**Kick-off: hollow-shaft direct drive spin motor**

We will build a motor that spins silicon wafers in a wet-processing head. The customer rents spin processors to pilot lines. Its machines move between sites and see many chemistries. Its depot changes bearings with a press, a puller and hand tools. A replacement motor must run without re-timing the drive. Volume is 300 a year.

- **Duty:** 2 N m lasting, 6 N m peak for up to 3 s, 3,000 rpm, both ways. Holder and wafer weigh 3 kg, with 0.03 kg m² and their centre of mass 40 mm beyond the output face. The head loads with the holder up, then turns over to process. Coasting without power is acceptable.
- **Drive:** 160 V bus; 6 A lasting and 16 A peak per phase. It accepts a resolver or digital encoder, a 5 V home switch and an isolated thermistor. Its connectors are a four-way power plug at 6.35 mm pitch and a 15-way D-sub.
- **Machine:** 133 mm pilot bore and ten M4 screws on a 142 mm circle, in a 12 mm aluminium plate, thinned to 8 mm round the bore.
- **Holder:** six M4 screws on a 67 mm circle, on a 76 mm face 10 mm beyond the mounting face. A 56 mm bore stays clear for tubes.
- **Room:** 165 mm diameter and 70 mm overall height. Cable and gas fittings may reach 100 mm from the axis. Mass is 4.5 kg at most.
- **Surroundings:** 40 °C air, with splashes and acid vapour on the output side. Dry gas is available through an M5 fitting.
- **Accuracy:** output face runout within 0.03 mm; the holder stops at one repeatable angle.
- **Standards:** IEC 60664-1 insulation distances; ISO 21940-11 balance grade G2.5.
- **Cost:** below 1,600 dollars at the works.

We have a general machine shop, a winding room and an assembly bench. Casting, moulding, sheet metal, toolmaking, plating, grinding and electronics are available from regular suppliers.

## Design

**What has to turn, and how fast**

At 3,000 rpm, or 314 rad/s, 2 N m is 628 W. Spinning up the holder and about 0.001 kg m² of rotor takes 0.031 × 314 / 6 = 1.6 s, inside the 3 s of peak torque. The holder weighs 29 N. When the head turns over, that weight acts first along the shaft, then across it, then along it the other way.

The 56 mm bore pushes everything outward, and the 70 mm height leaves little length. An outer rotor would give a larger gap radius, but its coils would sit on a post round the shaft, far from the machine plate that must cool them. I put the rotor inside and bond the wound core into the housing wall.

From the rear, the height goes to 3.5 mm for the lock ring and its inset, 10 for a bearing, 11.5 for the angle sensor's hub, 18 for the rotor yoke, 10 for the front bearing, and 10 to the output face. That makes 63 mm.

**Torque from a 160 V bus**

I choose 16 poles and 18 slots. With eight poles, each pole would carry twice the flux, and the 4.2 mm of steel behind the slots would have to double. The price is 400 Hz at full speed, so the core is 37 sheets of 0.35 mm electrical steel, 12.95 mm high.

Each tooth carries 33 turns of 0.85 mm wire, and six coils in series make a phase. With 0.72 T rms in the gap, torque is 3 phases × 396 conductors × 0.945 × 0.72 T × 4.8 A × 12.95 mm × 44 mm = 2.2 N m. At 14 A I estimate 6.2 N m. Seal, bearings and iron take about 0.17 N m, so I expect both ratings to be reached with almost nothing over, which only a test can show.

The turns are boxed in. I estimate that peak torque at full speed needs 156 V. Voltage for the same torque rises with the turns, so 34 would need 161 V. With 28, the peak current would be 14 × 33 / 28 = 16.5 A, above the drive's limit.

The magnets are bought neodymium arcs, 3 mm thick, on a mild steel yoke. A 0.3 mm glass-fibre band holds them, with 0.5 mm of free gap outside it. One 4.3 g magnet pulls outward with 0.0043 × 314² × 0.0417 = 18 N. Sixteen of them put 45 N of tension in the band's 4.2 mm², or 11 MPa. A 3 mm key drives the shaft: 6 N m at 31 mm radius is 194 N, on 14.5 × 1.2 mm of flank, so 11 MPa.

**Two bearings round a large hole**

One crossed-roller bearing would save height, but at this diameter 3,000 rpm is too fast for one on grease. Two ball bearings side by side would have centres 10 mm apart. Placed at the two ends of the rotor their centres are 39.5 mm apart, so the same play tilts the holder a quarter as much.

The front bearing is a 6813 and the rear a 6812, rated for 6,700 and 7,500 rpm. With the head on its side the front one carries 29.4 × 94.5 / 39.5 = 70 N from the holder and about 5 N from the rotor, against a 12.4 kN rating. The shaft steps from 65 to 62 to 60 mm, so each bearing is pressed over its own seat only.

The front bearing locates the shaft. A stainless 303 retainer clamps its outer ring to the flange through a selected shim. A wave spring pushes the rear outer ring forward with 130 N. Rotor and holder together weigh 38 N, so the preload never reverses when the head turns over.

The shaft is stainless 17-4 PH, bought already aged. In 304 it would grow about 0.02 mm more than the front inner ring over 60 K, on top of a 0.01 mm press. Bearing seats, shoulder, seal track and output face are ground in one holding, for the sake of runout. The wall is thinnest under the key, at 1.2 mm.

**Wet on one side, dry inside**

The flange is 304, because liquid reaches it. Its top slopes 1.8 mm toward the hub, so it drains outward while the wafer faces down. A 0.5 mm gap round the hub stops most of the splash, and a PTFE lip seal lies 1 mm behind it. The lip runs at π × 0.076 × 50 = 12 m/s and is rated for 15 dry. Dry gas enters at an M5 port, which is plugged until the machine's fitting goes in. It sweeps the winding and leaves through a 2 mm vent in the rear cover, which also drains condensate while the holder is up.

**Knowing the angle**

An optical encoder would need a large clean disc close to condensate and a warm winding. I use a reluctance resolver, which is steel, wire and polyester film. Its eight lobes match the eight pole pairs. Lobes and magnets are both clocked to the shaft key, and both stators to the body, so commutation zero repeats from motor to motor. Eight lobes cannot tell one eighth of a turn from another, so a Hall switch reads a single magnet for the loading angle. A steel disc, 0.61 mm thick, screens the resolver from the end turns.

**What 300 a year buys**

The cost aim rules out casting tools for the housings. Body and rear cover are turned from 6061, and the flange from hollow bar. A steel body would add about 0.85 kg (163 cm³ × 5.2 g/cm³), which could take the motor over the mass limit, and it would carry the winding's heat less well.

Only the stator sheet earns a die. At 11,100 a year I estimate 0.56 dollars each with the tool, against 0.65 by laser. The resolver needs 2,400 stator sheets and 3,000 rotor sheets, so those are laser-cut, as are the polyester insulation pieces.

**Cables, assembly and the depot**

One power cable and two screened signal leads leave through glands on one side. The signals use 11 of the D-sub's 15 ways. Inside, every lead ends in a keyed plug or a screwed lug that is reached from the open rear, and all wires are tacked to the body.

The wound stator is bonded into the body. Flange, shaft, bearings and rotor are built as one head and balanced in their own bearings. The head is then lowered into the body on two guide pins, which enter 12.5 mm before the magnets reach the core. Six screws from behind hold it. Resolver, board and cables follow, and the cover closes the rear.

For a bearing change, the cover's four screws come out and two M3 screws jack it off. Then the six screws come out and the head lifts out whole. The resolver and wiring stay in place. A groove in the sensor hub takes a puller, which draws the rear bearing off by its inner ring.

**Against the memo**

- **Torque and current:** to be tested. I expect 2.0 N m at 4.8 A and 6.0 N m at 14 A, with 4 V of the bus to spare at peak.
- **Speed and spin-up:** both bearings and the seal are rated above 3,000 rpm; the 1.6 s run-up is to be tested.
- **Interfaces and bore:** met. The flange has a 133 mm pilot, 5.5 mm high where the plate is 8, and ten M4 holes on 142 mm. The hub has six on 67 mm, in a 76 mm face that stands 63 − 53 = 10 mm beyond the mounting face. The bore is 56 mm and empty.
- **Room:** met, at 150 mm diameter of 165, 63 mm height of 70, and 88.9 mm of 100 to the end of the power gland.
- **Mass:** 3.9 kg by estimate, to be weighed.
- **Heat at 40 °C:** to be tested. I estimate about 117 °C in the winding, on a machine plate 300 mm square. Its wire is class F, but its polyester film is class B and sets the limit at 130 °C.
- **Splash and vapour:** to be tested. While the holder is up, drops left on the flange run toward the seal. Acid there would rust a hub of 420, which resists it less than the flange's 304, so the shaft is made of 17-4 PH, which expands about as little but costs more.
- **Runout and balance:** to be tested on each head.
- **Insulation:** the slot liners give 2 mm of creepage to the core, where 1.6 is asked. The end turns have film and 1 mm of air to earthed metal. The whole is to be tested.
- **Loading angle and exchange without re-timing:** provided by the index switch and the keyed parts; to be tested.
- **Depot service:** missed. The bearing change is to be tried out, and the head needs a balance check after it, which the depot's tools do not cover. The depot would have to fit a spare head that we have balanced and send the worn one back for bearings, which costs the customer a stock of heads. A burnt winding means a new body and stator, because the core is bonded in for cooling.
- **Cost:** not costed. Turned housings, laser-cut small runs and a single die serve it, but parts and labour have to be added up against the 1,600 dollars before release.

Two more weak spots remain. After the stator's hot cure opens the front pilot, I estimate 7 to 9 minutes of arc between the bearings, of the 10 they take. That is too close for an estimate: the pilot has to be measured after the cure and, if it is loose, bored then to one larger size, with every flange's spigot made to match, so that any spare head fits any body. The aluminium rear seat also opens by about 0.04 mm when 50 K warmer, so there the spring has to keep the bearing quiet. Runout and noise must be measured warm before release; if the spring doesn't hold it, the cover needs a steel ring in that seat.

No spare heads are planned yet. Please hold the motor's release until you have told me whether exchanged heads will do in place of bearings changed at the depot. If they won't, I have to work out a head that keeps its balance through a bearing change.

design.py (build123d, millimetres) builds the pieces and their assembly, and ends with product, the parts list, where each made piece names the folder of its shop programs. Its other words: bodies: what moves as one, the first standing still; joins: how the copies of a body hold; joints: a tree, each at 0 in the pose drawn; cables: drawn only; order: each copy with the way it comes from, and how far; show: about six seconds of the product at work; stands: false if it is held, hung or bolted down; mounted: what a wall, door or bench holds; part_of: the larger machine; in_place: wound, tied or threaded where it sits; yearly: how many are made in a year; spec: the ratings, loads, sizes and flows of such a product; drives: what moves each axis; tools: tool points with their payload; tolerances: datums, sizes and fits that matter, by piece. Part 1 of 2:

FILE: design.py
"""Hollow-shaft direct drive spin motor: 18 slots, 16 poles, 2 N m, 3000 rpm, with resolver and index switch."""
from math import asin, cos, degrees, radians, sin, tan

from build123d import *

# Outside
FLANGE_D, FLANGE_T = 150, 10
STEP_D, STEP_H, DISH = 133, 5.5, 1.8  # pilot for the machine; its top falls toward the hub
BODY_D, BODY_H = 141, 43
HUB_D, BORE_D, HEIGHT = 76, 56, 63
HUB_GAP = 0.5
MOUNT_PCD, MOUNT_HOLES = 142, 10
HUB_PCD, HUB_HOLES = 67, 6
ROTOR_ANGLE = -12
PURGE_ANGLE, PURGE_Z = 224, 25.5
PURGE_HEAD_D, PURGE_HEAD_H, PURGE_SEAL_T, PURGE_SEAL_FREE = 7, 2.3, 1.3, 1.6
PURGE_THREAD_L, PURGE_SPOT_D, PURGE_SEAT_R = 7, 8, 70.3

# Edges, fits and threads
EDGE, LEAD_IN = 0.3, 0.5
PLAY = 0.02  # on the diameter of what slides on the shaft or in the cover; the pilots of flange and cover have none, and fit H6 / js6
GLUE, STACK_PLAY, CUT_PLAY = 0.06, 0.1, 0.15  # of the magnets' seat, of punched laminations, and of laser-cut ones
RELIEF_W, RELIEF = 0.6, 0.3  # corner grooves behind sharp laminations
PITCH = {2: 0.4, 3: 0.5, 4: 0.7, 5: 0.8, 8: 1.25, 12: 1.5}
TAP_DRILL = {2: 1.6, 3: 2.5, 4: 3.3, 5: 4.2, 8: 6.8, 12: 10.5}
DRILL_POINT, SPOT_POINT = 140, 118
REAM_STOCK, PRESS = 0.2, 0.02
THREAD_L, SHORT_THREAD_L, TAP_ROOM = 6, 4.5, 1.5  # blind tapped holes
M3_CLEAR, M3_SINK_D, M3_CBORE_D = 3.4, 6.8, 6

# Bearings: a 6813 in front, and a 6812 behind, whose smaller seat the front one passes without touching
BEARING_D, BEARING_OD, REAR_BEARING_D, REAR_BEARING_OD, BEARING_W = 65, 85, 60, 78, 10
FRONT_RACES = (BEARING_D, 71.6, 78.4, BEARING_OD, 4.8)  # bore, lands of the inner and outer ring, outside, ball
REAR_RACES, BALLS = (REAR_BEARING_D, 65.6, 72.4, REAR_BEARING_OD, 4.5), 28
JOURNAL_D, REAR_JOURNAL_D = BEARING_D + 0.01, REAR_BEARING_D + 0.01  # a light press, as k5
SHAFT_SHOULDER_D, SEAT_SHOULDER_D = 70, 80
FRONT_BEARING_Z, REAR_BEARING_Z = 43, 3.5
SHOULDER_Z = FRONT_BEARING_Z + BEARING_W
RING_CLEAR = 0.6  # between a bearing's face and what turns against it
SPRING_OD, SPRING_ID, SPRING_T, SPRING_H, SPRING_WAVES = 77, 72, 0.5, 1.8, 6
SHIM_T, SHIM_WALL = 0.2, 3

# Hub seal and front bearing retainer
SEAL_OD, SEAL_W, SEAL_RING_T, SEAL_Z = 81, 2.4, 0.8, 53.3
SEAL_LIP_T, SEAL_LIP_H, SEAL_LIP_ANGLE = 0.2, 2.1, 45
RECESS_D, RECESS_H, SPIGOT_H = 123, 6.4, 2.5
SEAT_RIM_D, SEAT_RIM_Z = 88, 3.7  # the bearing seat runs on as a rim inside the retainer
RETAINER_D, RETAINER_NOSE_D, RETAINER_PCD, RETAINER_SCREWS = 109, 89.6, 100, 6
RETAINER_LIP, RETAINER_T, RETAINER_FLARE = 1.3, 2.7, 1.3
RETAINER_NOSE_EDGE = 1.5  # this chamfer keeps the nose off the stator's end insulator, so that the flange seats on the body alone
RETAINER_H = RETAINER_LIP + SHIM_T + RECESS_H  # it seats on the flange; the shim is picked to pinch the outer ring by 0.02
RETAINER_Z = FRONT_BEARING_Z - SHIM_T - RETAINER_LIP

# Stator
SHEET_T, STATOR_SHEETS = 0.35, 37  # stacked to its height within 0.2, with a sheet more or less as the strip runs
STATOR_D, STATOR_BORE, SLOTS, GROUP = 127, 88, 18, 3  # three neighbouring coils are of one phase; the middle one is wound the other way
TOOTH = 360 / SLOTS
TOOTH_W, SLOT_MOUTH, SHOE_R, SLOT_FLOOR_R, SLOT_CORNER = 9, 2.4, 45.3, 59, 0.5
STATOR_Z, STACK_H = 27, STATOR_SHEETS * SHEET_T
STATOR_PIN_R, STATOR_PIN_D, STATOR_PIN_L, STATOR_PIN_ANGLE, STATOR_PIN_Z = 60.2, 2.5, 14, 280, 16.5
STACKING_HOLE_D, PIN_NOTCH_D = STATOR_PIN_D + 0.1, STATOR_PIN_D + 0.6
INSULATOR_T, INSULATOR_D = 1.5, 122.4
LINER_T, LINER_LIP, LINER_BEND, LINER_PROUD = 0.25, 2.2, 0.3, 2  # 2 of creepage to the core; IEC 60664-1 asks 1.6 at 160 V
COIL_T, COIL_FROM, COIL_TO = 3, 46.4, 57.4
COIL_W, COIL_H = TOOTH_W + 2 * (LINER_T + COIL_T), STACK_H + 2 * (LINER_PROUD + COIL_T)
COIL_Z = STATOR_Z - LINER_PROUD - COIL_T
COIL_TOP = COIL_Z + COIL_H
FILM_T = 0.35  # polyester of the wedges, separators, covers and resolver insulators
WEDGE_R, WEDGE_W, SEPARATOR_W, END_COVER_D, END_COVER_BORE = 46.05, 6.2, 12.3, 117, 91.4
THERMISTOR_D, THERMISTOR_L, THERMISTOR_R, THERMISTOR_Z, THERMISTOR_TOOTH = 2.4, 6, 57, 29, 11
SHEATH_D, SHEATH_Z, SHEATH_TIP = 3.2, 13, 2  # the thermistor's sleeving runs from beyond the bead to below the web
THERMISTOR_WAY = (THERMISTOR_R, THERMISTOR_TOOTH * TOOTH - degrees(asin((COIL_W + SHEATH_D) / 2 / THERMISTOR_R)), 3.8)  # radius, angle, diameter
PHASE_WAY = (59.2, 10, 4.5)
SLEEVING_WALL, SLEEVING_Z, SLEEVING_L = 0.5, 14.5, 6.5

# Rotor
POLES, AIR_GAP, BAND_T = 16, 0.5, 0.3
MAGNET_T, MAGNET_L, MAGNET_ARC, MAGNET_Z = 3, 14, 19, 26.5
MAGNET_R = STATOR_BORE / 2 - AIR_GAP - BAND_T
HUB_BORE = 62  # of the yoke and the sensor hub
YOKE_D, YOKE_LIP_D, YOKE_Z = 2 * (MAGNET_R - MAGNET_T) - GLUE, 84, 25
PEG_D, PEG_W, PEG_L, PEG_RELIEF_D = 82.8, 2.3, 2.5, 2.4  # pegs between the magnets
KEY_W, KEY_L, KEY_Z, KEYSEAT, KEYWAY = 3, 25, 28.5, 1.8, 1.4  # DIN 6885 A; it fills both keyways, for balance
SHAFT_Z, UNDERCUT_W, LAND_Z = 0.5, 1.3, 15
LOCK_THREAD_D, LOCK_PITCH, LOCK_THREAD_L, LOCK_RELIEF_D = 60, 0.75, 2.8, 58.8
LOCK_RING_D, LOCK_RING_T, LOCK_RING_EDGE = 68, REAR_BEARING_Z - SHAFT_Z, 1
LOCK_PIN_D, LOCK_PIN_L, LOCK_PIN_PCD, LOCK_PINS = 2, 1.8, 64, 4  # for a face spanner

# Resolver and index
# Magnets and lobes are clocked to the shaft's key, and both stators to the body: every motor has the same commutation zero within 1 degree, with no timing.
RESOLVER_SHEETS, LOBED_SHEETS, RESOLVER_Z = 8, 10, 15.8  # the rotor overhangs by a sheet at each end
RESOLVER_H, LOBED_H = RESOLVER_SHEETS * SHEET_T, LOBED_SHEETS * SHEET_T
LOBED_Z = RESOLVER_Z - (LOBED_H - RESOLVER_H) / 2
RESOLVER_D, RESOLVER_BORE, RESOLVER_TEETH = 108, 88, 20
RESOLVER_TOOTH_W, RESOLVER_MOUTH, RESOLVER_SHOE_R, RESOLVER_FLOOR_R = 5, 5, 45.2, 50.5
RESOLVER_INSULATOR_D, OVERHANG = 104.4, 0.3  # its insulators stand over the steel all round each slot, so that the wire touches none
RESOLVER_COIL_T, RESOLVER_COIL_FROM, RESOLVER_COIL_TO = 0.6, 45.6, 49.9
EAR_W, EAR_R, EAR_CORNER, EAR_ANGLE = 8, 60, 2.5, 108  # it clocks the stator, and carries the terminal block
LOBES, LOBE_ARC, FLAT_ARC, LOBE_R, FLAT_R = 8, 29, 15, 43.4, 41.7
EXCITATION_TURNS, OUTPUT_TURNS = 27, 52  # about 1.3 mH, 85 ohms at 10 kHz, and a ratio of 0.27
# Excitation, sine and cosine turns on each tooth, counted from the ear; a minus is wound the other way
RESOLVER_TURNS = [[(-1) ** k * round(turns) for turns in (EXCITATION_TURNS, *(OUTPUT_TURNS * wave(radians(k * LOBES * 360 / RESOLVER_TEETH)) for wave in (sin, cos)))] for k in range(RESOLVER_TEETH)]
SLEEVE_D, SLEEVE_RELIEF_D, COLLAR_D, NECK_D = 74, 73.1, 77, 67
TAB_W, TAB_R = 4, 35.8  # key of the resolver rotor
SENSOR_HUB_Z = REAR_BEARING_Z + BEARING_W
DISC_D, DISC_T, INDEX_R, INDEX_MAGNET_D = 2 * LOBE_R, 1, 41, 3  # the disc passes both stators, so the rotor goes in and comes out whole
CLAMP_R, CLAMP_D, CLAMP_T, CLAMP_HEEL, CLAMP_ANGLES = 57, 8.5, 2, 0.4, (68, 188, 308)
TERMINAL_FROM, TERMINAL_TO, TERMINAL_W, TERMINAL_T = 52.4, 60.6, 9, 1
SHIELD_D, SHIELD_BORE, SHIELD_T, SHIELD_HOLE_D = 123, 89, 0.61, 4
BOARD_OUTLINE = [(40, 3.5), (43.5, 3.5), (43.5, 15.4), (53, 15.4), (60, 9.5)]  # one half; the tongue carries the Hall switch
BOARD_T, BOARD_CORNER, BOARD_ANGLE, HALL_R = 1.2, 0.8, 146, 42.3
BOARD_SCREWS, BOARD_HOLE_D, SPACER_D, SPACER_H, BOARD_WASHER_T = [(57, -6), (57, 6)], 2.2, 4, 3, 0.3
SOCKET_X, SOCKET_Y, SOCKET_L, SOCKET_H = 48.5, 12.5, 4.3, 2.9  # JST SH, 1 mm pitch
PHASE_PLUG_R, PHASE_PLUG_ANGLE, PHASE_PITCH = 55.5, 39, 3  # Micro-Fit+, one row of 3
PHASE_PLUG_W, PHASE_PLUG_T, PHASE_SOCKET_L, PHASE_PLUG_L, PHASE_NOSE_L = 9.85, 5.3, 16.9, 7.9, 6.1

# Inside of the body and rear cover
COVER_D, COVER_T, COVER_BORE, COVER_PCD, COVER_SCREWS, COVER_ANGLE = 125, 3.5, 69.5, 116, 4, 78
BOSS_D, BOSS_H, NOTCH_W, NOTCH_Z = 84, 13, 10, 10.2  # the notch takes the index board's tongue
JACKS, VENT, VENT_D = ((59, 86), (59, 266)), (48, 240), 2  # radius, angle
LIP_T = REAR_BEARING_Z - SPRING_H - SHIM_T
CAVITY_D, CAVITY_Z, SHELF_Z = 110, RESOLVER_Z + CLAMP_HEEL, 15
WEB_D, WEB_Z, WINDING_ROOM_D = 105, 20, 124
SCREWS, SCREW_ANGLE = 6, 18  # tie screws
TIE_PCD, TIE_Z, TIE_L = 133, 18, 30
DOWEL_D, DOWEL_L, DOWEL_IN, DOWEL_HOLE_D, COVER_DOWEL = 3, 8, 5, 3.1, (58.5, 288)  # radius, angle
GUIDE_D, GUIDE_L, GUIDE_IN, GUIDE_HOLE_D, GUIDES = 4, 32, 6, 4.3, ((67, 162), (67, 342))  # they enter the body 12.5 before the magnets reach the core
GUIDE_HOLE_L = GUIDE_L - GUIDE_IN + 1
POCKET_W = 13.2
POCKETS = ((-1, 56, SHELF_Z), (56, 68, CAVITY_Z), (94, 158, CAVITY_Z), (188, 211, CAVITY_Z), (305, 311, CAVITY_Z))  # for wires, plugs and clamps: from and to angle, floor
EARTH_R, EARTH_ANGLE, LUG_T, WASHER_T = 57.8, -1, 0.75, 0.8
GLAND_Z, GLAND_SEAT_R, GLAND_THREAD_L = 10.1, 69.9, 6
POWER_ANGLE, RESOLVER_ANGLE, INDEX_ANGLE = 60, 96, 120
POWER_SPOT_D, SIGNAL_SPOT_D = 17, 14

# Leads and their plugs
POWER_CABLE_D, CORE_D, SIGNAL_CABLE_D = 6.5, 1.3, 3.3
PLUG_PITCH, PLUG_W, PLUG_L, SILO_D, SILO_L, CAVITY_HOLE_D = 6.35, 7, 21, 5.4, 9, 3.4  # Universal Mate-N-Lok, 4 ways
LATCH_X, LATCH_W, LATCH_L, RELIEF_L = 15.5, 6.4, 18, 7
DSUB_L, DSUB_W, DSUB_SCREWS, DSUB_NOSE_H, DSUB_FLANGE_T, DSUB_H = 39.1, 12.5, 33.3, 6, 0.9, 16.5  # D-sub DA-15
DSUB_CUP_H, DSUB_PITCH, DSUB_ROWS, DSUB_WELL, RETAINER_CLIP_H = 3, 2.74, 2.84, 3, 2.6
SHRINK_L, SHRINK_GRIP, LEAD_OFF = 17, 8, 1.7
PLUG_PLACE = Pos(54.3, -70.5, 20.9) * Rot(Z=87) * Rot(Y=-64) * Rot(X=-35)
DSUB_PLACE = Pos(124, -12, 0.9) * Rot(Z=98) * Rot(X=-11)
SHRINK_PLACE = Plane((113.6, 0.7, 35), x_dir=(14, 7.4, 0), z_dir=(7.4, -14, -7)).location

BOTTOM = (Align.CENTER, Align.CENTER, Align.MIN)
TOP = (Align.CENTER, Align.CENTER, Align.MAX)
FLIP = Rot(X=180)
SCREW_ANGLES = [SCREW_ANGLE + k * 360 / SCREWS for k in range(SCREWS)]
COVER_ANGLES = [COVER_ANGLE + k * 360 / COVER_SCREWS for k in range(COVER_SCREWS)]
GLANDS = ((POWER_ANGLE, 12, POWER_SPOT_D), (RESOLVER_ANGLE, 8, SIGNAL_SPOT_D), (INDEX_ANGLE, 8, SIGNAL_SPOT_D))


def polar(r, angle):
    return r * cos(radians(angle)), r * sin(radians(angle))


def around(r, angle, z=0):
    """A place at a radius and angle, with its x pointing outward."""
    return Rot(Z=angle) * Pos(r, 0, z)


def radial(r, angle, z):
    """A place on the wall, with its z pointing outward."""
    return around(r, angle, z) * Rot(Y=90)


def half_section(corners):
    """The section of a turned piece through corners (r, z) or (r, z, chamfer)."""
    with BuildSketch(Plane.XZ) as section:
        Polygon(*[corner[:2] for corner in corners], align=None)
        for r, z, *edge in corners:
            if edge:
                chamfer(section.vertices().sort_by_distance((r, z, 0))[0], edge[0])
    return section.sketch


def hole(d, depth, mouth=0, sized=0, sized_l=0, mouth_angle=SPOT_POINT):
    """A drilled hole from z = 0 downward with its point and its chamfered mouth, tapped or reamed to sized over sized_l."""
    top = sized or d
    side = [(mouth / 2, 0), (top / 2, (top - mouth) / 2 / tan(radians(mouth_angle / 2)))] if mouth else [(top / 2, 0)]
    if sized:
        side += [(sized / 2, -sized_l), (d / 2, -sized_l)]
    with BuildPart() as tool:
        revolve(half_section([(0, 0), *side, (d / 2, -depth), (0, -depth - d / 2 / tan(radians(DRILL_POINT / 2)))]), Axis.Z)
    return tool.part


def tapped(size, length=THREAD_L):
    return hole(TAP_DRILL[size], length + TAP_ROOM, size + 2 * EDGE, size, length)


def reamed(pin_d, depth):
    return hole(pin_d - REAM_STOCK, depth + 1, pin_d + 2 * EDGE, pin_d - PRESS, depth)


def countersunk_hole(depth):
    return hole(M3_CLEAR, depth, M3_SINK_D, mouth_angle=90)


def arc_slot(r, width, start, end):
    with BuildSketch() as slot:
        with BuildLine() as middle:
            CenterArc((0, 0), r, start, end - start)
        SlotArc(middle.wire(), width)
    return slot.sketch


def ring(outside, bore, height):
    with BuildPart() as part:
        Cylinder(outside / 2, height, align=BOTTOM)
        Cylinder(bore / 2, height, align=BOTTOM, mode=Mode.SUBTRACT)
    return part.part


# ---------------------------------------------------------------- housing

SEAT_TOP, SEAL_TOP = SHOULDER_Z - BODY_H, SEAL_Z + SEAL_W - BODY_H
FLANGE_SEATS = [(HUB_D / 2 + HUB_GAP, SEAL_TOP), (SEAL_OD / 2, SEAL_TOP), (SEAL_OD / 2, SEAT_TOP, EDGE), (BEARING_OD / 2, SEAT_TOP), (BEARING_OD / 2, SEAT_RIM_Z, LEAD_IN),
                (RECESS_D / 2, SEAT_RIM_Z), (RECESS_D / 2, -SPIGOT_H, EDGE)]
FLANGE_RIM = [(STATOR_D / 2, -SPIGOT_H, EDGE), (STATOR_D / 2, 0), (FLANGE_D / 2, 0, EDGE)]
FLANGE_STEP = [(STEP_D / 2, FLANGE_T + STEP_H, EDGE), (STEP_D / 2, FLANGE_T), (FLANGE_D / 2, FLANGE_T, EDGE)]
FLANGE_MOUTH = (HUB_D / 2 + HUB_GAP, FLANGE_T + STEP_H - DISH)
TROUGH_D = RECESS_D - 1  # the room for the retainer


def make_flange():
    """Origin: the face that lies on the body."""
    with BuildPart() as flange:
        revolve(half_section(FLANGE_SEATS + FLANGE_RIM + FLANGE_STEP[::-1] + [FLANGE_MOUTH]), Axis.Z)
        with Locations((0, 0, SEAT_RIM_Z)):
            add(ring(TROUGH_D, SEAT_RIM_D, RECESS_H - SEAT_RIM_Z), mode=Mode.SUBTRACT)
        with Locations((0, 0, FLANGE_T)), PolarLocations(MOUNT_PCD / 2, MOUNT_HOLES):
            add(tapped(4), mode=Mode.SUBTRACT)
        with Locations([around(TIE_PCD / 2, a) * FLIP for a in SCREW_ANGLES]):  # tie screws
            add(tapped(3), mode=Mode.SUBTRACT)
        with Locations(Pos(Z=RECESS_H) * FLIP), PolarLocations(RETAINER_PCD / 2, RETAINER_SCREWS):  # retainer screws
            add(tapped(3, SHORT_THREAD_L), mode=Mode.SUBTRACT)
        with Locations([around(*place) * FLIP for place in GUIDES]):
            add(reamed(GUIDE_D, GUIDE_IN), mode=Mode.SUBTRACT)
    return flange.part


RESOLVER_TOP = RESOLVER_Z + RESOLVER_H
BODY_WALL = [(BODY_D / 2, 0, LEAD_IN), (BODY_D / 2, BODY_H, EDGE)]
BODY_FRONT = [(STATOR_D / 2, BODY_H, EDGE), (STATOR_D / 2, STATOR_Z), (WINDING_ROOM_D / 2, STATOR_Z), (WINDING_ROOM_D / 2, WEB_Z), (WEB_D / 2, WEB_Z)]
BODY_REAR = [(COVER_D / 2, 0, EDGE), (COVER_D / 2, COVER_T), (CAVITY_D / 2, COVER_T, EDGE), (CAVITY_D / 2, CAVITY_Z), (RESOLVER_D / 2, CAVITY_Z, EDGE),
             (RESOLVER_D / 2, RESOLVER_TOP), (WEB_D / 2, RESOLVER_TOP)]
EAR_SLOT_W, EAR_SLOT_R = EAR_W + CUT_PLAY, EAR_R + 0.5
BOARD_HOLES = [around(0, BOARD_ANGLE) * Pos(x, y) for x, y in BOARD_SCREWS]


def ear(width, reach):
    """From inside the resolver's rim outward along x."""
    with BuildSketch() as outline:
        with Locations((reach, 0)):
            Rectangle(reach - RESOLVER_FLOOR_R - 1, width, align=(Align.MAX, Align.CENTER))
        fillet(outline.vertices().group_by(Axis.X)[-1], EAR_CORNER)
    return outline.sketch


def make_body():
    """Origin: the rear face."""
    with BuildPart() as body:
        revolve(half_section(BODY_WALL + BODY_FRONT + BODY_REAR[::-1]), Axis.Z)
        for seat_d, z in ((STATOR_D, STATOR_Z), (RESOLVER_D, RESOLVER_TOP - RELIEF_W)):  # corner reliefs
            with Locations((0, 0, z)):
                Cylinder(seat_d / 2 + RELIEF, RELIEF_W, align=BOTTOM, mode=Mode.SUBTRACT)
        for start, end, floor in POCKETS:
            extrude(Pos(Z=COVER_T) * arc_slot(CAVITY_D / 2, POCKET_W, start, end), floor - COVER_T, dir=(0, 0, 1), mode=Mode.SUBTRACT)
        extrude(around(0, EAR_ANGLE, CAVITY_Z) * ear(EAR_SLOT_W, EAR_SLOT_R), RESOLVER_TOP - CAVITY_Z, dir=(0, 0, 1), mode=Mode.SUBTRACT)
        for r, angle, way_d in (PHASE_WAY, THERMISTOR_WAY):
            with Locations(around(r, angle, SHELF_Z)):
                Cylinder(way_d / 2, WEB_Z - SHELF_Z, align=BOTTOM, mode=Mode.SUBTRACT)
        with Locations([around(CLAMP_R, a, SHELF_Z) for a in CLAMP_ANGLES] + [around(EARTH_R, EARTH_ANGLE, SHELF_Z)]):  # M3
            Cylinder(3 / 2, WEB_Z - SHELF_Z, align=BOTTOM, mode=Mode.SUBTRACT)
        with Locations([place * Pos(Z=CAVITY_Z) for place in BOARD_HOLES]):  # M2
            Cylinder(2 / 2, WEB_Z - CAVITY_Z, align=BOTTOM, mode=Mode.SUBTRACT)
        with Locations([around(TIE_PCD / 2, a, 0) * FLIP for a in SCREW_ANGLES]):
            CounterBoreHole(M3_CLEAR / 2, M3_CBORE_D / 2, TIE_Z, BODY_H)
        with Locations([around(COVER_PCD / 2, a, COVER_T) * FLIP for a in COVER_ANGLES]):
            add(tapped(3), mode=Mode.SUBTRACT)
        with Locations(around(*COVER_DOWEL, COVER_T) * FLIP):
            add(reamed(DOWEL_D, DOWEL_IN), mode=Mode.SUBTRACT)
        with Locations([around(*place, BODY_H) for place in GUIDES]):
            add(hole(GUIDE_HOLE_D, GUIDE_HOLE_L, GUIDE_HOLE_D + 2 * EDGE), mode=Mode.SUBTRACT)
        with Locations(around(STATOR_PIN_R, STATOR_PIN_ANGLE, WEB_Z)):
            add(reamed(STATOR_PIN_D, WEB_Z - STATOR_PIN_Z), mode=Mode.SUBTRACT)
        for angle, thread, spot_d in GLANDS:
            with Locations(radial(GLAND_SEAT_R, angle, GLAND_Z)):
                Cylinder(spot_d / 2, 2, align=BOTTOM, mode=Mode.SUBTRACT)
                Cylinder(thread / 2, GLAND_SEAT_R - CAVITY_D / 2, align=TOP, mode=Mode.SUBTRACT)
        with Locations(radial(PURGE_SEAT_R, PURGE_ANGLE, PURGE_Z)):  # M5 port for dry gas, which sweeps the winding and leaves by the cover's vent
            Cylinder(PURGE_SPOT_D / 2, 2, align=BOTTOM, mode=Mode.SUBTRACT)
            Cylinder(5 / 2, PURGE_SEAT_R - WINDING_ROOM_D / 2 + 1, align=TOP, mode=Mode.SUBTRACT)
    return body.part


REAR_SEAT_D = REAR_BEARING_OD + PLAY / 2
COVER_RIM = [(COVER_BORE / 2, 0, EDGE), (COVER_D / 2, 0, EDGE)]
COVER_BOSS = [(BOSS_D / 2, BOSS_H, EDGE), (BOSS_D / 2, COVER_T), (COVER_D / 2, COVER_T, LEAD_IN)]
COVER_SEAT = [(REAR_SEAT_D / 2, BOSS_H, LEAD_IN), (REAR_SEAT_D / 2, LIP_T), (COVER_BORE / 2, LIP_T)]


def make_rear_cover():
    with BuildPart() as cover:
        revolve(half_section(COVER_RIM + COVER_BOSS[::-1] + COVER_SEAT), Axis.Z)
        with Locations(around(0, BOARD_ANGLE, NOTCH_Z)):
            Box(BOSS_D, NOTCH_W, BOSS_H, align=(Align.MIN, Align.CENTER, Align.MIN), mode=Mode.SUBTRACT)
        with Locations([around(COVER_PCD / 2, a) * FLIP for a in COVER_ANGLES]):
            add(countersunk_hole(COVER_T), mode=Mode.SUBTRACT)
        with Locations(around(*COVER_DOWEL)):
            Hole(DOWEL_HOLE_D / 2)
        with Locations([around(*place) for place in JACKS]):  # M3, for screws that push the cover off; the body's ledge closes them
            Hole(3 / 2)
        with Locations(around(*VENT)):  # purge gas and condensate leave here, past both bearings and away from the wafer
            Hole(VENT_D / 2)
    return cover.part


RETAINER_FACE_Z = RETAINER_H - RETAINER_T
RETAINER_STEP_R, RETAINER_STEP_Z = SEAT_RIM_D / 2 + 0.15, RETAINER_H - (RECESS_H - SEAT_RIM_Z) - 0.3  # clear of the flange's rim
RETAINER_NOSE = [(RETAINER_NOSE_D / 2, 0, RETAINER_NOSE_EDGE), (RETAINER_NOSE_D / 2, RETAINER_FACE_Z, RETAINER_FLARE), (RETAINER_D / 2, RETAINER_FACE_Z, EDGE)]
RETAINER_SEAT = [(RETAINER_STEP_R, RETAINER_H, EDGE), (RETAINER_STEP_R, RETAINER_STEP_Z), (BEARING_OD / 2 + 0.05, RETAINER_STEP_Z, EDGE), (BEARING_OD / 2 + 0.05, RETAINER_LIP),
                 (SEAT_SHOULDER_D / 2, RETAINER_LIP), (SEAT_SHOULDER_D / 2, 0)]


def make_bearing_retainer():
    with BuildPart() as retainer:
        revolve(half_section(RETAINER_NOSE + [(RETAINER_D / 2, RETAINER_H, EDGE)] + RETAINER_SEAT), Axis.Z)
        with Locations(Pos(Z=RETAINER_FACE_Z) * FLIP), PolarLocations(RETAINER_PCD / 2, RETAINER_SCREWS):
            add(countersunk_hole(RETAINER_T), mode=Mode.SUBTRACT)
    return retainer.part


# ---------------------------------------------------------------- shaft and rotor

SHAFT_L, LAND_D = HEIGHT - SHAFT_Z, HUB_BORE - PLAY
REAR_JOURNAL_FROM, LAND_FROM, JOURNAL_FROM, JOURNAL_TO = LOCK_THREAD_L + UNDERCUT_W, LAND_Z - SHAFT_Z, FRONT_BEARING_Z + LEAD_IN - SHAFT_Z, SHOULDER_Z - SHAFT_Z
SHAFT_SEATS = [(REAR_JOURNAL_D, REAR_JOURNAL_FROM, LAND_FROM), (LAND_D, LAND_FROM, JOURNAL_FROM), (JOURNAL_D, JOURNAL_FROM, JOURNAL_TO)]  # ground: diameter, from, to
SHAFT_TAIL = [(LOCK_THREAD_D / 2, 0, LEAD_IN), (LOCK_THREAD_D / 2, LOCK_THREAD_L), (LOCK_RELIEF_D / 2, LOCK_THREAD_L), (LOCK_RELIEF_D / 2, REAR_JOURNAL_FROM)]
SHAFT_STEPS = [corner for seat_d, start, end in SHAFT_SEATS for corner in ((seat_d / 2, start, EDGE), (seat_d / 2, end))]
SHAFT_NECK = [(SHAFT_SHOULDER_D / 2, JOURNAL_TO), (SHAFT_SHOULDER_D / 2, JOURNAL_TO + RING_CLEAR), (HUB_D / 2, JOURNAL_TO + RING_CLEAR)]
SHAFT_HUB = [(HUB_D / 2, SHAFT_L, EDGE), (BORE_D / 2, SHAFT_L, EDGE), (BORE_D / 2, 0, EDGE)]
SHAFT_GROOVES = [(round(seat_d) - 2 * RELIEF, end - UNDERCUT_W) for seat_d, _, end in SHAFT_SEATS]  # floor diameter, lower flank


def make_shaft():
    """Origin: the rear end."""
    with BuildPart() as shaft:
        revolve(half_section(SHAFT_TAIL + SHAFT_STEPS + SHAFT_NECK + SHAFT_HUB), Axis.Z)
        for floor_d, z in SHAFT_GROOVES:  # grinding reliefs
            with Locations((0, 0, z)):
                add(ring(SHAFT_SHOULDER_D, floor_d, UNDERCUT_W), mode=Mode.SUBTRACT)
        with Locations((0, 0, SHAFT_L)), PolarLocations(HUB_PCD / 2, HUB_HOLES):
            add(tapped(4), mode=Mode.SUBTRACT)
        with BuildSketch(Plane.YZ.offset(HUB_BORE / 2 - KEYSEAT)):  # keyseat
            with Locations((0, KEY_Z - SHAFT_Z)):
                SlotOverall(KEY_L, KEY_W, rotation=90)
        extrude(amount=KEY_W, mode=Mode.SUBTRACT)
    return shaft.part


KEYWAY_R = HUB_BORE / 2 + KEYWAY
YOKE_L, YOKE_LIP = FRONT_BEARING_Z - YOKE_Z, MAGNET_Z - YOKE_Z
YOKE_FACE_Z = YOKE_LIP + MAGNET_L
PEG_Z, PEG_RELIEF_Y = YOKE_FACE_Z - PEG_L, (PEG_W + PEG_RELIEF_D) / 2
YOKE_OUTSIDE = [(SHAFT_SHOULDER_D / 2, YOKE_L, EDGE), (SHAFT_SHOULDER_D / 2, YOKE_FACE_Z), (YOKE_D / 2, YOKE_FACE_Z),
                (YOKE_D / 2, YOKE_LIP), (YOKE_LIP_D / 2, YOKE_LIP), (YOKE_LIP_D / 2, 0, EDGE)]


def make_rotor_yoke():  # each magnet stands on the lip between two pegs; the north pole of the first lies over the keyway
    with BuildPart() as yoke:
        revolve(half_section(YOKE_OUTSIDE + [(HUB_BORE / 2, 0, LEAD_IN), (HUB_BORE / 2, YOKE_L, LEAD_IN)]), Axis.Z)
        with BuildSketch(Plane.XY.offset(PEG_Z)):
            with PolarLocations(YOKE_D / 2, POLES, 180 / POLES):
                Rectangle(PEG_D - YOKE_D, PEG_W)
        extrude(amount=PEG_L)
        with Locations((0, 0, PEG_Z)), PolarLocations(YOKE_D / 2, POLES, 180 / POLES), Locations((0, -PEG_RELIEF_Y), (0, PEG_RELIEF_Y)):  # room for the magnets' corners
            Cylinder(PEG_RELIEF_D / 2, PEG_L, align=BOTTOM, mode=Mode.SUBTRACT)
        Box(KEYWAY_R, KEY_W, YOKE_L, align=(Align.MIN, Align.CENTER, Align.MIN), mode=Mode.SUBTRACT)
    return yoke.part


def make_rotor_magnet():
    inner = MAGNET_R - MAGNET_T
    with BuildPart() as magnet:
        section = half_section([(inner, 0, EDGE), (MAGNET_R, 0, EDGE), (MAGNET_R, MAGNET_L, EDGE), (inner, MAGNET_L, EDGE)])
        revolve(section, Axis.Z, MAGNET_ARC)
    return magnet.part


def make_magnet_band():
    return ring(2 * (MAGNET_R + BAND_T), 2 * MAGNET_R, MAGNET_L)


SENSOR_HUB_L, COLLAR_H = YOKE_Z - SENSOR_HUB_Z, LOBED_Z - SENSOR_HUB_Z
SLEEVE_TOP = COLLAR_H + LOBED_H + 2 * LEAD_IN
SENSOR_HUB_NOSE = [(NECK_D / 2, 0), (NECK_D / 2, RING_CLEAR), (DISC_D / 2, RING_CLEAR)]
# The neck leaves a groove 5 wide and 3.4 deep for a puller's claws: the hub draws the rear bearing off by its inner ring
SENSOR_HUB_SLEEVE = [(NECK_D / 2, SENSOR_HUB_L, EDGE), (NECK_D / 2, SLEEVE_TOP), ((SLEEVE_D - CUT_PLAY) / 2, SLEEVE_TOP, LEAD_IN), ((SLEEVE_D - CUT_PLAY) / 2, COLLAR_H),
                     (COLLAR_D / 2, COLLAR_H), (COLLAR_D / 2, RING_CLEAR + DISC_T), (DISC_D / 2, RING_CLEAR + DISC_T)]
TAB_SLOT_W, INDEX_HOLE_D = TAB_W + CUT_PLAY, INDEX_MAGNET_D + 0.1


def make_sensor_hub():  # carries the resolver rotor and the index magnet
    with BuildPart() as hub:
        revolve(half_section(SENSOR_HUB_NOSE + SENSOR_HUB_SLEEVE[::-1] + [(HUB_BORE / 2, SENSOR_HUB_L, EDGE), (HUB_BORE / 2, 0, EDGE)]), Axis.Z)
        with Locations((0, 0, COLLAR_H)):
            add(ring(COLLAR_D, SLEEVE_RELIEF_D, RELIEF_W), mode=Mode.SUBTRACT)
        Box(KEYWAY_R, KEY_W, SENSOR_HUB_L, align=(Align.MIN, Align.CENTER, Align.MIN), mode=Mode.SUBTRACT)
        with BuildSketch(Plane.XY.offset(COLLAR_H)):
            SlotCenterPoint((-COLLAR_D / 2, 0), (-TAB_R, 0), TAB_SLOT_W)
        extrude(amount=SENSOR_HUB_L, mode=Mode.SUBTRACT)
        with Locations((INDEX_R, 0)):
            Hole(INDEX_HOLE_D / 2)
    return hub.part


def make_lock_ring():
    with BuildPart() as nut:
        revolve(half_section([(LOCK_THREAD_D / 2, 0), (LOCK_RING_D / 2, 0, EDGE), (LOCK_RING_D / 2, LOCK_RING_T, LOCK_RING_EDGE), (LOCK_THREAD_D / 2, LOCK_RING_T)]), Axis.Z)
        with Locations(FLIP), PolarLocations(LOCK_PIN_PCD / 2, LOCK_PINS):
            add(hole(LOCK_PIN_D, LOCK_PIN_L), mode=Mode.SUBTRACT)
    return nut.part


# ---------------------------------------------------------------- stator and resolver

def slot_corners(teeth, tooth_w, shoe_r, floor_r, mouth):
    """One side of a slot that lies along x: the mouth's edge, the shoe's root and the floor's corner."""
    half = radians(180 / teeth)
    lip = ((shoe_r - mouth / 2 * sin(half)) / cos(half), mouth / 2)
    root = (shoe_r * cos(half) + tooth_w / 2 * sin(half), shoe_r * sin(half) - tooth_w / 2 * cos(half))
    return [lip, root, (floor_r, floor_r * tan(half) - tooth_w / 2 / cos(half))]


STATOR_SLOT = slot_corners(SLOTS, TOOTH_W, SHOE_R, SLOT_FLOOR_R, SLOT_MOUTH)
RESOLVER_SLOT = slot_corners(RESOLVER_TEETH, RESOLVER_TOOTH_W, RESOLVER_SHOE_R, RESOLVER_FLOOR_R, RESOLVER_MOUTH)
RESOLVER_INSULATOR_SLOT = slot_corners(RESOLVER_TEETH, RESOLVER_TOOTH_W + 2 * OVERHANG, RESOLVER_SHOE_R + OVERHANG, RESOLVER_FLOOR_R - OVERHANG, RESOLVER_MOUTH - 2 * OVERHANG)


def slotted_ring(outside, bore, teeth, side):
    """A ring with inward teeth, the first along x."""
    side = [(bore / 2 - 1, side[0][1]), *side]
    with BuildSketch() as slot:
        Polygon(*[(x, -y) for x, y in side], *side[::-1], align=None)
        fillet([v for v in slot.vertices() if v.X > side[1][0] and abs(v.Y) > side[1][1] + 0.1], SLOT_CORNER)
    with BuildSketch() as sheet:
        Circle(outside / 2)
        Circle(bore / 2, mode=Mode.SUBTRACT)
        for k in range(teeth):
            add(slot.sketch, rotation=(k + 0.5) * 360 / teeth, mode=Mode.SUBTRACT)
    return sheet.sketch


def make_stator_lamination():
    with BuildPart() as sheet:
        extrude(slotted_ring(STATOR_D - STACK_PLAY, STATOR_BORE, SLOTS, STATOR_SLOT), SHEET_T)
        with PolarLocations(STATOR_PIN_R, SLOTS):  # stacking holes; one takes the pin
            Hole(STACKING_HOLE_D / 2)
    return sheet.part


def make_end_insulator():
    with BuildPart() as sheet:
        extrude(slotted_ring(INSULATOR_D, STATOR_BORE + 0.4, SLOTS, STATOR_SLOT), INSULATOR_T)
        with PolarLocations(STATOR_PIN_R, SLOTS):
            Hole(PIN_NOTCH_D / 2)
    return sheet.part


LINER_L = STACK_H + 2 * LINER_PROUD


def make_slot_liner():
    """The first layer of wire lays its cuffs over onto the end insulators, which rounds the corner; they are drawn straight"""
    _, root, corner = STATOR_SLOT
    tip = (root[0] + LINER_LIP * sin(radians(180 / SLOTS)), root[1] - LINER_LIP * cos(radians(180 / SLOTS)))
    with BuildPart() as liner:
        with BuildSketch() as section:
            Polygon(*[(x, -y) for x, y in (tip, root, corner)], corner, root, tip, align=None)
            fillet([v for v in section.vertices() if abs(v.Y) > tip[1] + 0.1], LINER_BEND + LINER_T)
            offset(amount=-LINER_T, kind=Kind.INTERSECTION, mode=Mode.SUBTRACT)
            with Locations((tip[0], 0)):
                Rectangle(2 * LINER_LIP, 2 * tip[1], mode=Mode.SUBTRACT)
        extrude(amount=LINER_L)
    return liner.part


def coil(width, height, thick, start, end):
    """A coil round a tooth that lies along x."""
    with BuildPart() as winding:
        with BuildSketch(Plane.YZ.offset(start)):
            RectangleRounded(width + 2 * thick, height + 2 * thick, thick)
            Rectangle(width, height, mode=Mode.SUBTRACT)
        extrude(amount=end - start)
    return winding.part


def make_stator_coil():
    return coil(TOOTH_W + 2 * LINER_T, LINER_L, COIL_T, COIL_FROM, COIL_TO)


def film_strip(width):
    """As long as the coils are high."""
    with BuildPart() as strip:
        Box(width, COIL_H, FILM_T, align=(Align.CENTER, Align.MIN, Align.MIN))
    return strip.part


def make_slot_wedge():  # closes the slot's mouth, over both lips of the liner
    return film_strip(WEDGE_W)


def make_phase_separator():
    return film_strip(SEPARATOR_W)


def notch(r, angle, width):
    """A slot from a place outward, through the rim."""
    with BuildSketch() as slot:
        with Locations(around(r + width, angle)):
            SlotCenterToCenter(2 * width, width)
    return slot.sketch


def make_end_turn_cover():  # the end turns are pressed to their height between two of these, and varnished with them
    with BuildPart() as cover:
        with BuildSketch():
            Circle(END_COVER_D / 2)
            Circle(END_COVER_BORE / 2, mode=Mode.SUBTRACT)
            for way in (PHASE_WAY, THERMISTOR_WAY):
                add(notch(*way), mode=Mode.SUBTRACT)
        extrude(amount=FILM_T)
    return cover.part


def make_resolver_stator_lamination():
    with BuildPart() as sheet:
        with BuildSketch():
            add(slotted_ring(RESOLVER_D - CUT_PLAY, RESOLVER_BORE, RESOLVER_TEETH, RESOLVER_SLOT))
            add(ear(EAR_W, EAR_R))
        extrude(amount=SHEET_T)
    return sheet.part


def make_resolver_insulator():
    with BuildPart() as sheet:
        extrude(slotted_ring(RESOLVER_INSULATOR_D, RESOLVER_BORE + 0.4, RESOLVER_TEETH, RESOLVER_INSULATOR_SLOT), FILM_T)
    return sheet.part


def make_resolver_coil():  # the room that the turns of RESOLVER_TURNS take
    return coil(RESOLVER_TOOTH_W + 2 * OVERHANG, RESOLVER_H + 2 * FILM_T, RESOLVER_COIL_T, RESOLVER_COIL_FROM, RESOLVER_COIL_TO)


def make_resolver_rotor_lamination():
    half_flat = FLAT_R * tan(radians(FLAT_ARC / 2))
    edge = 180 / LOBES - LOBE_ARC / 2
    with BuildPart() as sheet:
        with BuildSketch():
            Circle(LOBE_R)
            with PolarLocations(0, LOBES, 180 / LOBES):
                Polygon((FLAT_R, half_flat), (FLAT_R, -half_flat), polar(LOBE_R, -edge), polar(LOBE_R + 2, -edge), polar(LOBE_R + 2, edge), polar(LOBE_R, edge), align=None, mode=Mode.SUBTRACT)
            Circle(SLEEVE_D / 2, mode=Mode.SUBTRACT)
            with Locations((-TAB_R, 0)):
                Rectangle(TAB_W, TAB_W, align=(Align.MAX, Align.CENTER))
        extrude(amount=SHEET_T)
    return sheet.part


def make_magnetic_shield():
    with BuildPart() as shield:
        with BuildSketch():
            Circle(SHIELD_D / 2)
            Circle(SHIELD_BORE / 2, mode=Mode.SUBTRACT)
            for r, angle, way_d in (PHASE_WAY, THERMISTOR_WAY, (STATOR_PIN_R, STATOR_PIN_ANGLE, STATOR_PIN_D)):
                add(notch(r, angle, way_d + 0.5), mode=Mode.SUBTRACT)
            with Locations([around(CLAMP_R, a) for a in CLAMP_ANGLES] + BOARD_HOLES):  # room for the tips of the clamp and board screws
                Circle(SHIELD_HOLE_D / 2, mode=Mode.SUBTRACT)
        extrude(amount=SHIELD_T)
    return shield.part


def make_index_board():
    """Origin: on the motor's axis."""
    with BuildPart() as board:
        with BuildSketch() as outline:
            Polygon(*[(x, -y) for x, y in BOARD_OUTLINE], *BOARD_OUTLINE[::-1], align=None)
            fillet(outline.vertices(), BOARD_CORNER)
            with Locations(BOARD_SCREWS):
                Circle(BOARD_HOLE_D / 2, mode=Mode.SUBTRACT)
        extrude(amount=BOARD_T)
    return board.part


# ---------------------------------------------------------------- bought parts

def bearing_ring(races, corners):
    bore, _, _, outside, ball_d = races
    with BuildPart() as race:
        revolve(half_section(corners), Axis.Z)
        with Locations((0, 0, BEARING_W / 2)):
            Torus((bore + outside) / 4, ball_d * 0.51, mode=Mode.SUBTRACT)
    return race.part


def make_bearing_outer_ring(races):
    _, _, land, outside, _ = races
    with BuildPart() as race:
        add(bearing_ring(races, [(land / 2, 0), (outside / 2, 0, LEAD_IN), (outside / 2, BEARING_W, LEAD_IN), (land / 2, BEARING_W)]))
        add(make_bearing_seals(races), mode=Mode.SUBTRACT)
    return race.part


def make_bearing_inner_ring(races):
    bore, land, *_ = races
    return bearing_ring(races, [(bore / 2, 0, LEAD_IN), (land / 2, 0), (land / 2, BEARING_W), (bore / 2, BEARING_W, LEAD_IN)])


def make_bearing_balls(races):
    bore, _, _, outside, ball_d = races
    pitch_d = (bore + outside) / 2
    with BuildPart() as balls:
        with Locations((0, 0, BEARING_W / 2 - 0.5)):
            add(ring(pitch_d + 1.6, pitch_d - 1.6, 1))  # cage
        with Locations((0, 0, BEARING_W / 2)), PolarLocations(pitch_d / 2, BALLS):
            Sphere(ball_d / 2, rotation=(0, 90, 0))
    return balls.part


def make_bearing_seals(races):
    _, inner_land, outer_land, *_ = races
    with BuildPart() as seals:
        with Locations((0, 0, 0.4), (0, 0, BEARING_W - 1.2)):
            add(ring(outer_land + 0.6, inner_land + 0.4, 0.8))
    return seals.part


def make_hub_seal():
    """Its long, light lip rises from the foot of the ring toward the wet side. Free, it is 0.5 smaller than the hub; it is drawn as it sits."""
    inner, outer, slant = HUB_D / 2, SEAL_OD / 2, radians(SEAL_LIP_ANGLE)
    root = outer - SEAL_RING_T
    knee = (root - inner) / tan(slant)
    with BuildPart() as seal:
        revolve(half_section([(root, 0), (outer, 0), (outer, SEAL_W, 0.2), (root, SEAL_W), (root, SEAL_LIP_T / sin(slant)), (inner + SEAL_LIP_T, knee + SEAL_LIP_T * tan(slant / 2)),
                              (inner + SEAL_LIP_T, SEAL_LIP_H), (inner, SEAL_LIP_H), (inner, knee)]), Axis.Z)
    return seal.part


def make_wave_spring():
    rise, steps = (SPRING_H - SPRING_T) / 2, 12 * SPRING_WAVES
    inner, outer = [Edge.make_spline([(*polar(d / 2, 360 * k / steps), rise + rise * cos(radians(30 * k))) for k in range(steps)], periodic=True) for d in (SPRING_ID, SPRING_OD)]
    with BuildPart() as spring:
        extrude(Face.make_surface_from_curves(inner, outer), SPRING_T, dir=(0, 0, 1))
    return spring.part


def hex_socket(across, z, depth):
    with BuildPart() as socket:
        with BuildSketch(Plane.XY.offset(z)):
            RegularPolygon(across / 2, 6, major_radius=False)
        extrude(amount=-depth)
    return socket.part


def make_cap_screw(d, length):  # ISO 4762
    head_d, key = {2: (3.8, 1.5), 3: (5.5, 2.5)}[d]
    with BuildPart() as screw:
        revolve(half_section([(0, -length), (d / 2, -length, 0.1 * d), (d / 2, 0), (head_d / 2, 0), (head_d / 2, d, 0.08 * d), (0, d)]), Axis.Z)
        add(hex_socket(key, d, 0.55 * d), mode=Mode.SUBTRACT)
    return screw.part


def make_countersunk_screw(length):  # ISO 10642 M3
    with BuildPart() as screw:
        revolve(half_section([(0, -length), (1.5, -length, 0.3), (1.5, -1.86), (3.36, 0), (0, 0)]), Axis.Z)
        add(hex_socket(2, 0, 1.3), mode=Mode.SUBTRACT)
    return screw.part


def make_pin(d, length):
    with BuildPart() as pin:
        Cylinder(d / 2, length, align=BOTTOM)
        chamfer(pin.edges().filter_by(GeomType.CIRCLE), 0.2)
    return pin.part


def make_key():
    with BuildPart() as key:
        with BuildSketch():
            SlotOverall(KEY_L, KEY_W)
        extrude(amount=KEY_W)
    return key.part


def make_resolver_clamp():
    """A synchro clamp: its toe lies on the resolver and its heel on the body, and the screw pulls between the two."""
    with BuildPart() as clamp:
        add(ring(CLAMP_D, 3.2, CLAMP_T + CLAMP_HEEL))
        with Locations((2.2, 0, CLAMP_T)):
            Box(CLAMP_D, CLAMP_D, CLAMP_HEEL, align=(Align.MAX, Align.CENTER, Align.MIN), mode=Mode.SUBTRACT)
    return clamp.part


def make_resolver_terminal():
    with BuildPart() as block:
        Box(TERMINAL_TO - TERMINAL_FROM, TERMINAL_W, TERMINAL_T, align=(Align.MIN, Align.CENTER, Align.MAX))
        chamfer(block.edges().filter_by(Axis.Z), 0.5)
    return block.part


def make_phase_sleeving():
    return ring(PHASE_WAY[2], PHASE_WAY[2] - 2 * SLEEVING_WALL, SLEEVING_L)


def make_thermistor_sleeving():
    """Two layers, sealed over the bead."""
    inside = THERMISTOR_Z + THERMISTOR_L - SHEATH_Z
    with BuildPart() as sleeve:
        revolve(half_section([(THERMISTOR_D / 2, 0), (SHEATH_D / 2, 0), (SHEATH_D / 2, inside + SHEATH_TIP, 1), (0, inside + SHEATH_TIP), (0, inside), (THERMISTOR_D / 2, inside)]), Axis.Z)
    return sleeve.part


PHASE_WELL = 3


def phase_nose(play):
    """The plug's three silos; a cut corner keys them."""
    with BuildPart() as nose:
        with GridLocations(0, PHASE_PITCH, 1, 3):
            Box(2.5 + play, 2.5 + play, PHASE_NOSE_L + play, align=TOP)
        chamfer(nose.edges().filter_by(Axis.Z).group_by(Axis.X)[0].sort_by(Axis.Y)[0], 0.8)
    return nose.part


def make_phase_socket():
    """Origin: the middle of the mating face; the row lies along y, and the latch on -x."""
    with BuildPart() as socket:
        Box(PHASE_PLUG_T, PHASE_PLUG_W, PHASE_SOCKET_L, align=TOP)
        with Locations((-PHASE_PLUG_T / 2, 0, -1)):  # catch
            Box(0.9, 3, 2, align=(Align.MAX, Align.CENTER, Align.MAX))
        add(phase_nose(0.1), mode=Mode.SUBTRACT)
        with Locations((0, 0, -PHASE_SOCKET_L)), GridLocations(0, PHASE_PITCH, 1, 3):
            Cylinder(1, PHASE_WELL, align=BOTTOM, mode=Mode.SUBTRACT)
    return socket.part


def make_phase_plug():
    side = -PHASE_PLUG_T / 2
    with BuildPart() as plug:
        Box(PHASE_PLUG_T, PHASE_PLUG_W, PHASE_PLUG_L, align=BOTTOM)
        add(phase_nose(0))
        with BuildSketch(Plane.XZ):  # latch
            Polygon(*[(side - out, z) for out, z in ((0, 2.5), (1.1, 2.5), (1.4, 7), (2.2, 7), (1.9, -4.4), (0.2, -4.4), (0.2, -3.1), (1.1, -3.1), (1.1, 1.2), (0, 1.2))], align=None)
        extrude(amount=1.5, both=True)
        with Locations((0, 0, PHASE_PLUG_L)), GridLocations(0, PHASE_PITCH, 1, 3):
            Cylinder(1, PHASE_WELL, align=TOP, mode=Mode.SUBTRACT)
    return plug.part

def make_socket(ways):
    """A side-entry board socket; its mouth faces +y."""
    with BuildPart() as socket:
        Box(ways + 2, SOCKET_L, SOCKET_H, align=BOTTOM)
        with Locations((0, 1, 0.5)):
            Box(ways + 1, SOCKET_L, SOCKET_H - 1, align=BOTTOM, mode=Mode.SUBTRACT)
    return socket.part


def make_socket_plug(ways):
    with BuildPart() as plug:
        with Locations((0, 1, 0.5)):
            Box(ways + 1, SOCKET_L, SOCKET_H - 1, align=BOTTOM)
        with Locations((0, SOCKET_L / 2 + 1, 0.2)):
            Box(ways + 2, 1.6, SOCKET_H - 0.2, align=BOTTOM)
    return plug.part


def make_earth_lug():
    with BuildPart() as lug:
        with BuildSketch():
            Circle(5.7 / 2)
            Rectangle(4.8, 2.8, align=(Align.MIN, Align.CENTER))
            Circle(3.2 / 2, mode=Mode.SUBTRACT)
        extrude(amount=LUG_T)
        with BuildSketch(Plane.YZ.offset(4.2)), Locations((0, 3.3 / 2)):  # crimp barrel
            Circle(3.3 / 2)
            Circle(1.8 / 2, mode=Mode.SUBTRACT)
        extrude(amount=4.8)
    return lug.part


def make_gland(thread, across, height, cable_d):
    with BuildPart() as gland:
        Cylinder(0.47 * across, height, align=BOTTOM)
        fillet(gland.edges().sort_by(Axis.Z)[-1], 0.17 * across)
        with BuildSketch(Plane.XY, Plane.XY.offset(0.3 * height)):  # body and dome nut
            RegularPolygon(across / 2, 6, major_radius=False)
        extrude(amount=0.25 * height)
        Cylinder(thread / 2, GLAND_THREAD_L, align=TOP)
        Hole(cable_d / 2 + 0.05)
    return gland.part


def make_purge_plug():
    with BuildPart() as plug:
        revolve(half_section([(0, -PURGE_THREAD_L), (2.5, -PURGE_THREAD_L, LEAD_IN), (2.5, 0), (PURGE_HEAD_D / 2, 0), (PURGE_HEAD_D / 2, PURGE_HEAD_H, EDGE), (0, PURGE_HEAD_H)]), Axis.Z)
        add(hex_socket(2, PURGE_HEAD_H, 2.5), mode=Mode.SUBTRACT)
    return plug.part


def make_power_plug():
    """Origin: the middle of the mating face; the row lies along x."""
    half = 2 * PLUG_PITCH
    with BuildPart() as plug:
        with Locations((0, 0, -SILO_L)):
            Box(2 * half, PLUG_W, PLUG_L - SILO_L, align=TOP)
        fillet(plug.edges().filter_by(Axis.Z), 0.8)
        with BuildSketch():
            with GridLocations(PLUG_PITCH, 0, 4, 1):
                Circle(SILO_D / 2)
            with GridLocations(3 * PLUG_PITCH, 0, 2, 1):  # the end silos are square on one side, so that it mates one way only
                Rectangle(SILO_D, SILO_D / 2, align=(Align.CENTER, Align.MIN))
        extrude(amount=-SILO_L)
        with BuildSketch(Plane.XZ):  # latches
            Polygon((LATCH_X - 1.2, -1), (LATCH_X - 1.6, -SILO_L - 1), (half - 1, -SILO_L - 1), (half - 1, -SILO_L - 3), (LATCH_X - 1.6, -SILO_L - 3), (LATCH_X - 1.8, -LATCH_L),
                    (LATCH_X - 0.5, -LATCH_L), (LATCH_X - 0.2, -LATCH_L + 3), (LATCH_X - 0.5, -SILO_L - 3), (LATCH_X - 0.3, -5), (LATCH_X + 0.4, -4.6), (LATCH_X, -1), align=None)
            mirror(about=Plane.YZ)
        extrude(amount=LATCH_W / 2, both=True)
        with GridLocations(PLUG_PITCH, 0, 4, 1):
            Cylinder(CAVITY_HOLE_D / 2, SILO_L + 3, align=TOP, mode=Mode.SUBTRACT)
        with Locations((0, 0, -PLUG_L)):  # strain relief, with a window for the tie
            Box(14, POWER_CABLE_D + 2, RELIEF_L, align=TOP)
            Cylinder(POWER_CABLE_D / 2 + 0.05, RELIEF_L, align=TOP, mode=Mode.SUBTRACT)
        with Locations((1, 0, -PLUG_L - 1.5)):
            Box(6, POWER_CABLE_D + 2, 4, align=TOP, mode=Mode.SUBTRACT)
    return plug.part


def make_power_contacts():
    with BuildPart() as contacts:
        with Locations((0, 0, -SILO_L - 3)), GridLocations(PLUG_PITCH, 0, 4, 1):
            add(ring(CAVITY_HOLE_D - 0.6, 2.1, SILO_L))
    return contacts.part


def make_power_plug_tie():
    with BuildPart() as tie:
        with Locations((1, 0, -PLUG_L - 1.5)):
            Box(6, POWER_CABLE_D + 1.8, 4, align=TOP)
        Hole(POWER_CABLE_D / 2 + 0.05, PLUG_L + RELIEF_L)
    return tie.part


def d_outline(length, width):
    with BuildSketch() as outline:
        Trapezoid(length + 0.8, width, 80)
        fillet(outline.vertices(), 0.28 * width)
    return outline.sketch


DSUB_BACK = DSUB_NOSE_H + DSUB_FLANGE_T
DSUB_PINS = [((k - 7) * DSUB_PITCH / 2, DSUB_ROWS * (k % 2 - 0.5)) for k in range(15)]


def make_dsub_shell():
    """Origin: the middle of the mating face, which looks down."""
    with BuildPart() as shell:
        extrude(d_outline(26.1, 9.2), DSUB_NOSE_H)
        with BuildSketch(Plane.XY.offset(DSUB_NOSE_H)):
            RectangleRounded(DSUB_L, DSUB_W, 1)
        extrude(amount=DSUB_FLANGE_T)
        with BuildSketch(Plane.XY.offset(DSUB_BACK)):
            RectangleRounded(27.5, 10.6, 2.5)
        extrude(amount=DSUB_CUP_H)
        extrude(d_outline(25.3, 8.4), DSUB_BACK, mode=Mode.SUBTRACT)
        with BuildSketch(Plane.XY.offset(DSUB_BACK)):
            RectangleRounded(26, 9, 2)
        extrude(amount=DSUB_CUP_H, mode=Mode.SUBTRACT)
        with GridLocations(DSUB_SCREWS, 0, 2, 1):
            Hole(3.1 / 2)
    return shell.part


def make_dsub_insulator():
    with BuildPart() as insulator:
        with BuildSketch(Plane.XY.offset(DSUB_BACK)):
            RectangleRounded(26, 9, 2)
        extrude(amount=DSUB_H - DSUB_BACK)
        fillet(insulator.edges().group_by(Axis.Z)[-1], 0.8)
        extrude(Pos(Z=DSUB_NOSE_H) * d_outline(25.3, 8.4), DSUB_FLANGE_T)
        with Locations([(x, y, DSUB_H) for x, y in DSUB_PINS]):
            Cylinder(0.9, DSUB_WELL, align=TOP, mode=Mode.SUBTRACT)
        add(make_dsub_pins(), mode=Mode.SUBTRACT)
    return insulator.part


def make_dsub_pins():
    with BuildPart() as pins:
        with Locations([(x, y, DSUB_H - DSUB_WELL) for x, y in DSUB_PINS]):
            Cylinder(0.5, DSUB_H - DSUB_WELL - 0.6, align=TOP)
            Cylinder(0.9, 4, align=TOP)  # crimp barrel
    return pins.part


def make_dsub_retainer():
    """A clip over the flange's end, with its captive 4-40 screw; origin on the screw's axis."""
    with BuildPart() as retainer:
        with Locations((0, 0, DSUB_BACK)):
            Box(5, 10, RETAINER_CLIP_H, align=BOTTOM)
            Box(5, 9, RETAINER_CLIP_H - 0.5, align=BOTTOM, mode=Mode.SUBTRACT)
        with Locations((0, 0, DSUB_BACK + RETAINER_CLIP_H)):
            Cylinder(2.3, 1.8, align=BOTTOM)
            Cylinder(1.4, RETAINER_CLIP_H + DSUB_FLANGE_T, align=TOP)
        with Locations((0, 0, DSUB_NOSE_H)):
            Cylinder(2.2, DSUB_NOSE_H - 0.5, align=TOP)
        with Locations((0, 0, DSUB_BACK + RETAINER_CLIP_H + 1)):
            Box(0.7, 5, 1, align=BOTTOM, mode=Mode.SUBTRACT)
    return retainer.part


def make_harness_sleeve():
    """Heat-shrink over both leads and their screen splices."""
    rows = [(0, 3.9, 2.4), (3, 4.1, 3), (7, 4.5, 4.2), (12, 4.7, 4.7), (SHRINK_L, 3.9, 3.9)]  # along it, half width, half height
    with BuildPart() as sleeve:
        for wall, mode in ((0, Mode.ADD), (0.4, Mode.SUBTRACT)):
            for z, wide, high in rows:
                with BuildSketch(Plane.XY.offset(z)):
                    Ellipse(wide - wall, high - wall)
            loft(mode=mode)
    return sleeve.part


ROTOR, UPRIGHT = Rot(Z=ROTOR_ANGLE), Rot(X=90)
RESOLVER_PLACE, RESOLVER_TOOTH = around(0, EAR_ANGLE, RESOLVER_Z), 360 / RESOLVER_TEETH
BOARD_PLACE = around(0, BOARD_ANGLE, CAVITY_Z - SPACER_H) * FLIP  # on the body, with its parts and sockets toward the open rear
INDEX_SOCKET = BOARD_PLACE * Pos(SOCKET_X, SOCKET_Y, BOARD_T)
THERMISTOR_SOCKET = BOARD_PLACE * Pos(SOCKET_X, -SOCKET_Y, BOARD_T) * Rot(Z=180)
RESOLVER_SOCKET = RESOLVER_PLACE * Pos((TERMINAL_FROM + TERMINAL_TO) / 2, 0, -TERMINAL_T) * FLIP
PHASE_SOCKET = around(PHASE_PLUG_R, PHASE_PLUG_ANGLE, SHELF_Z - PHASE_PLUG_W / 2) * Rot(Z=-3) * Rot(X=-90)
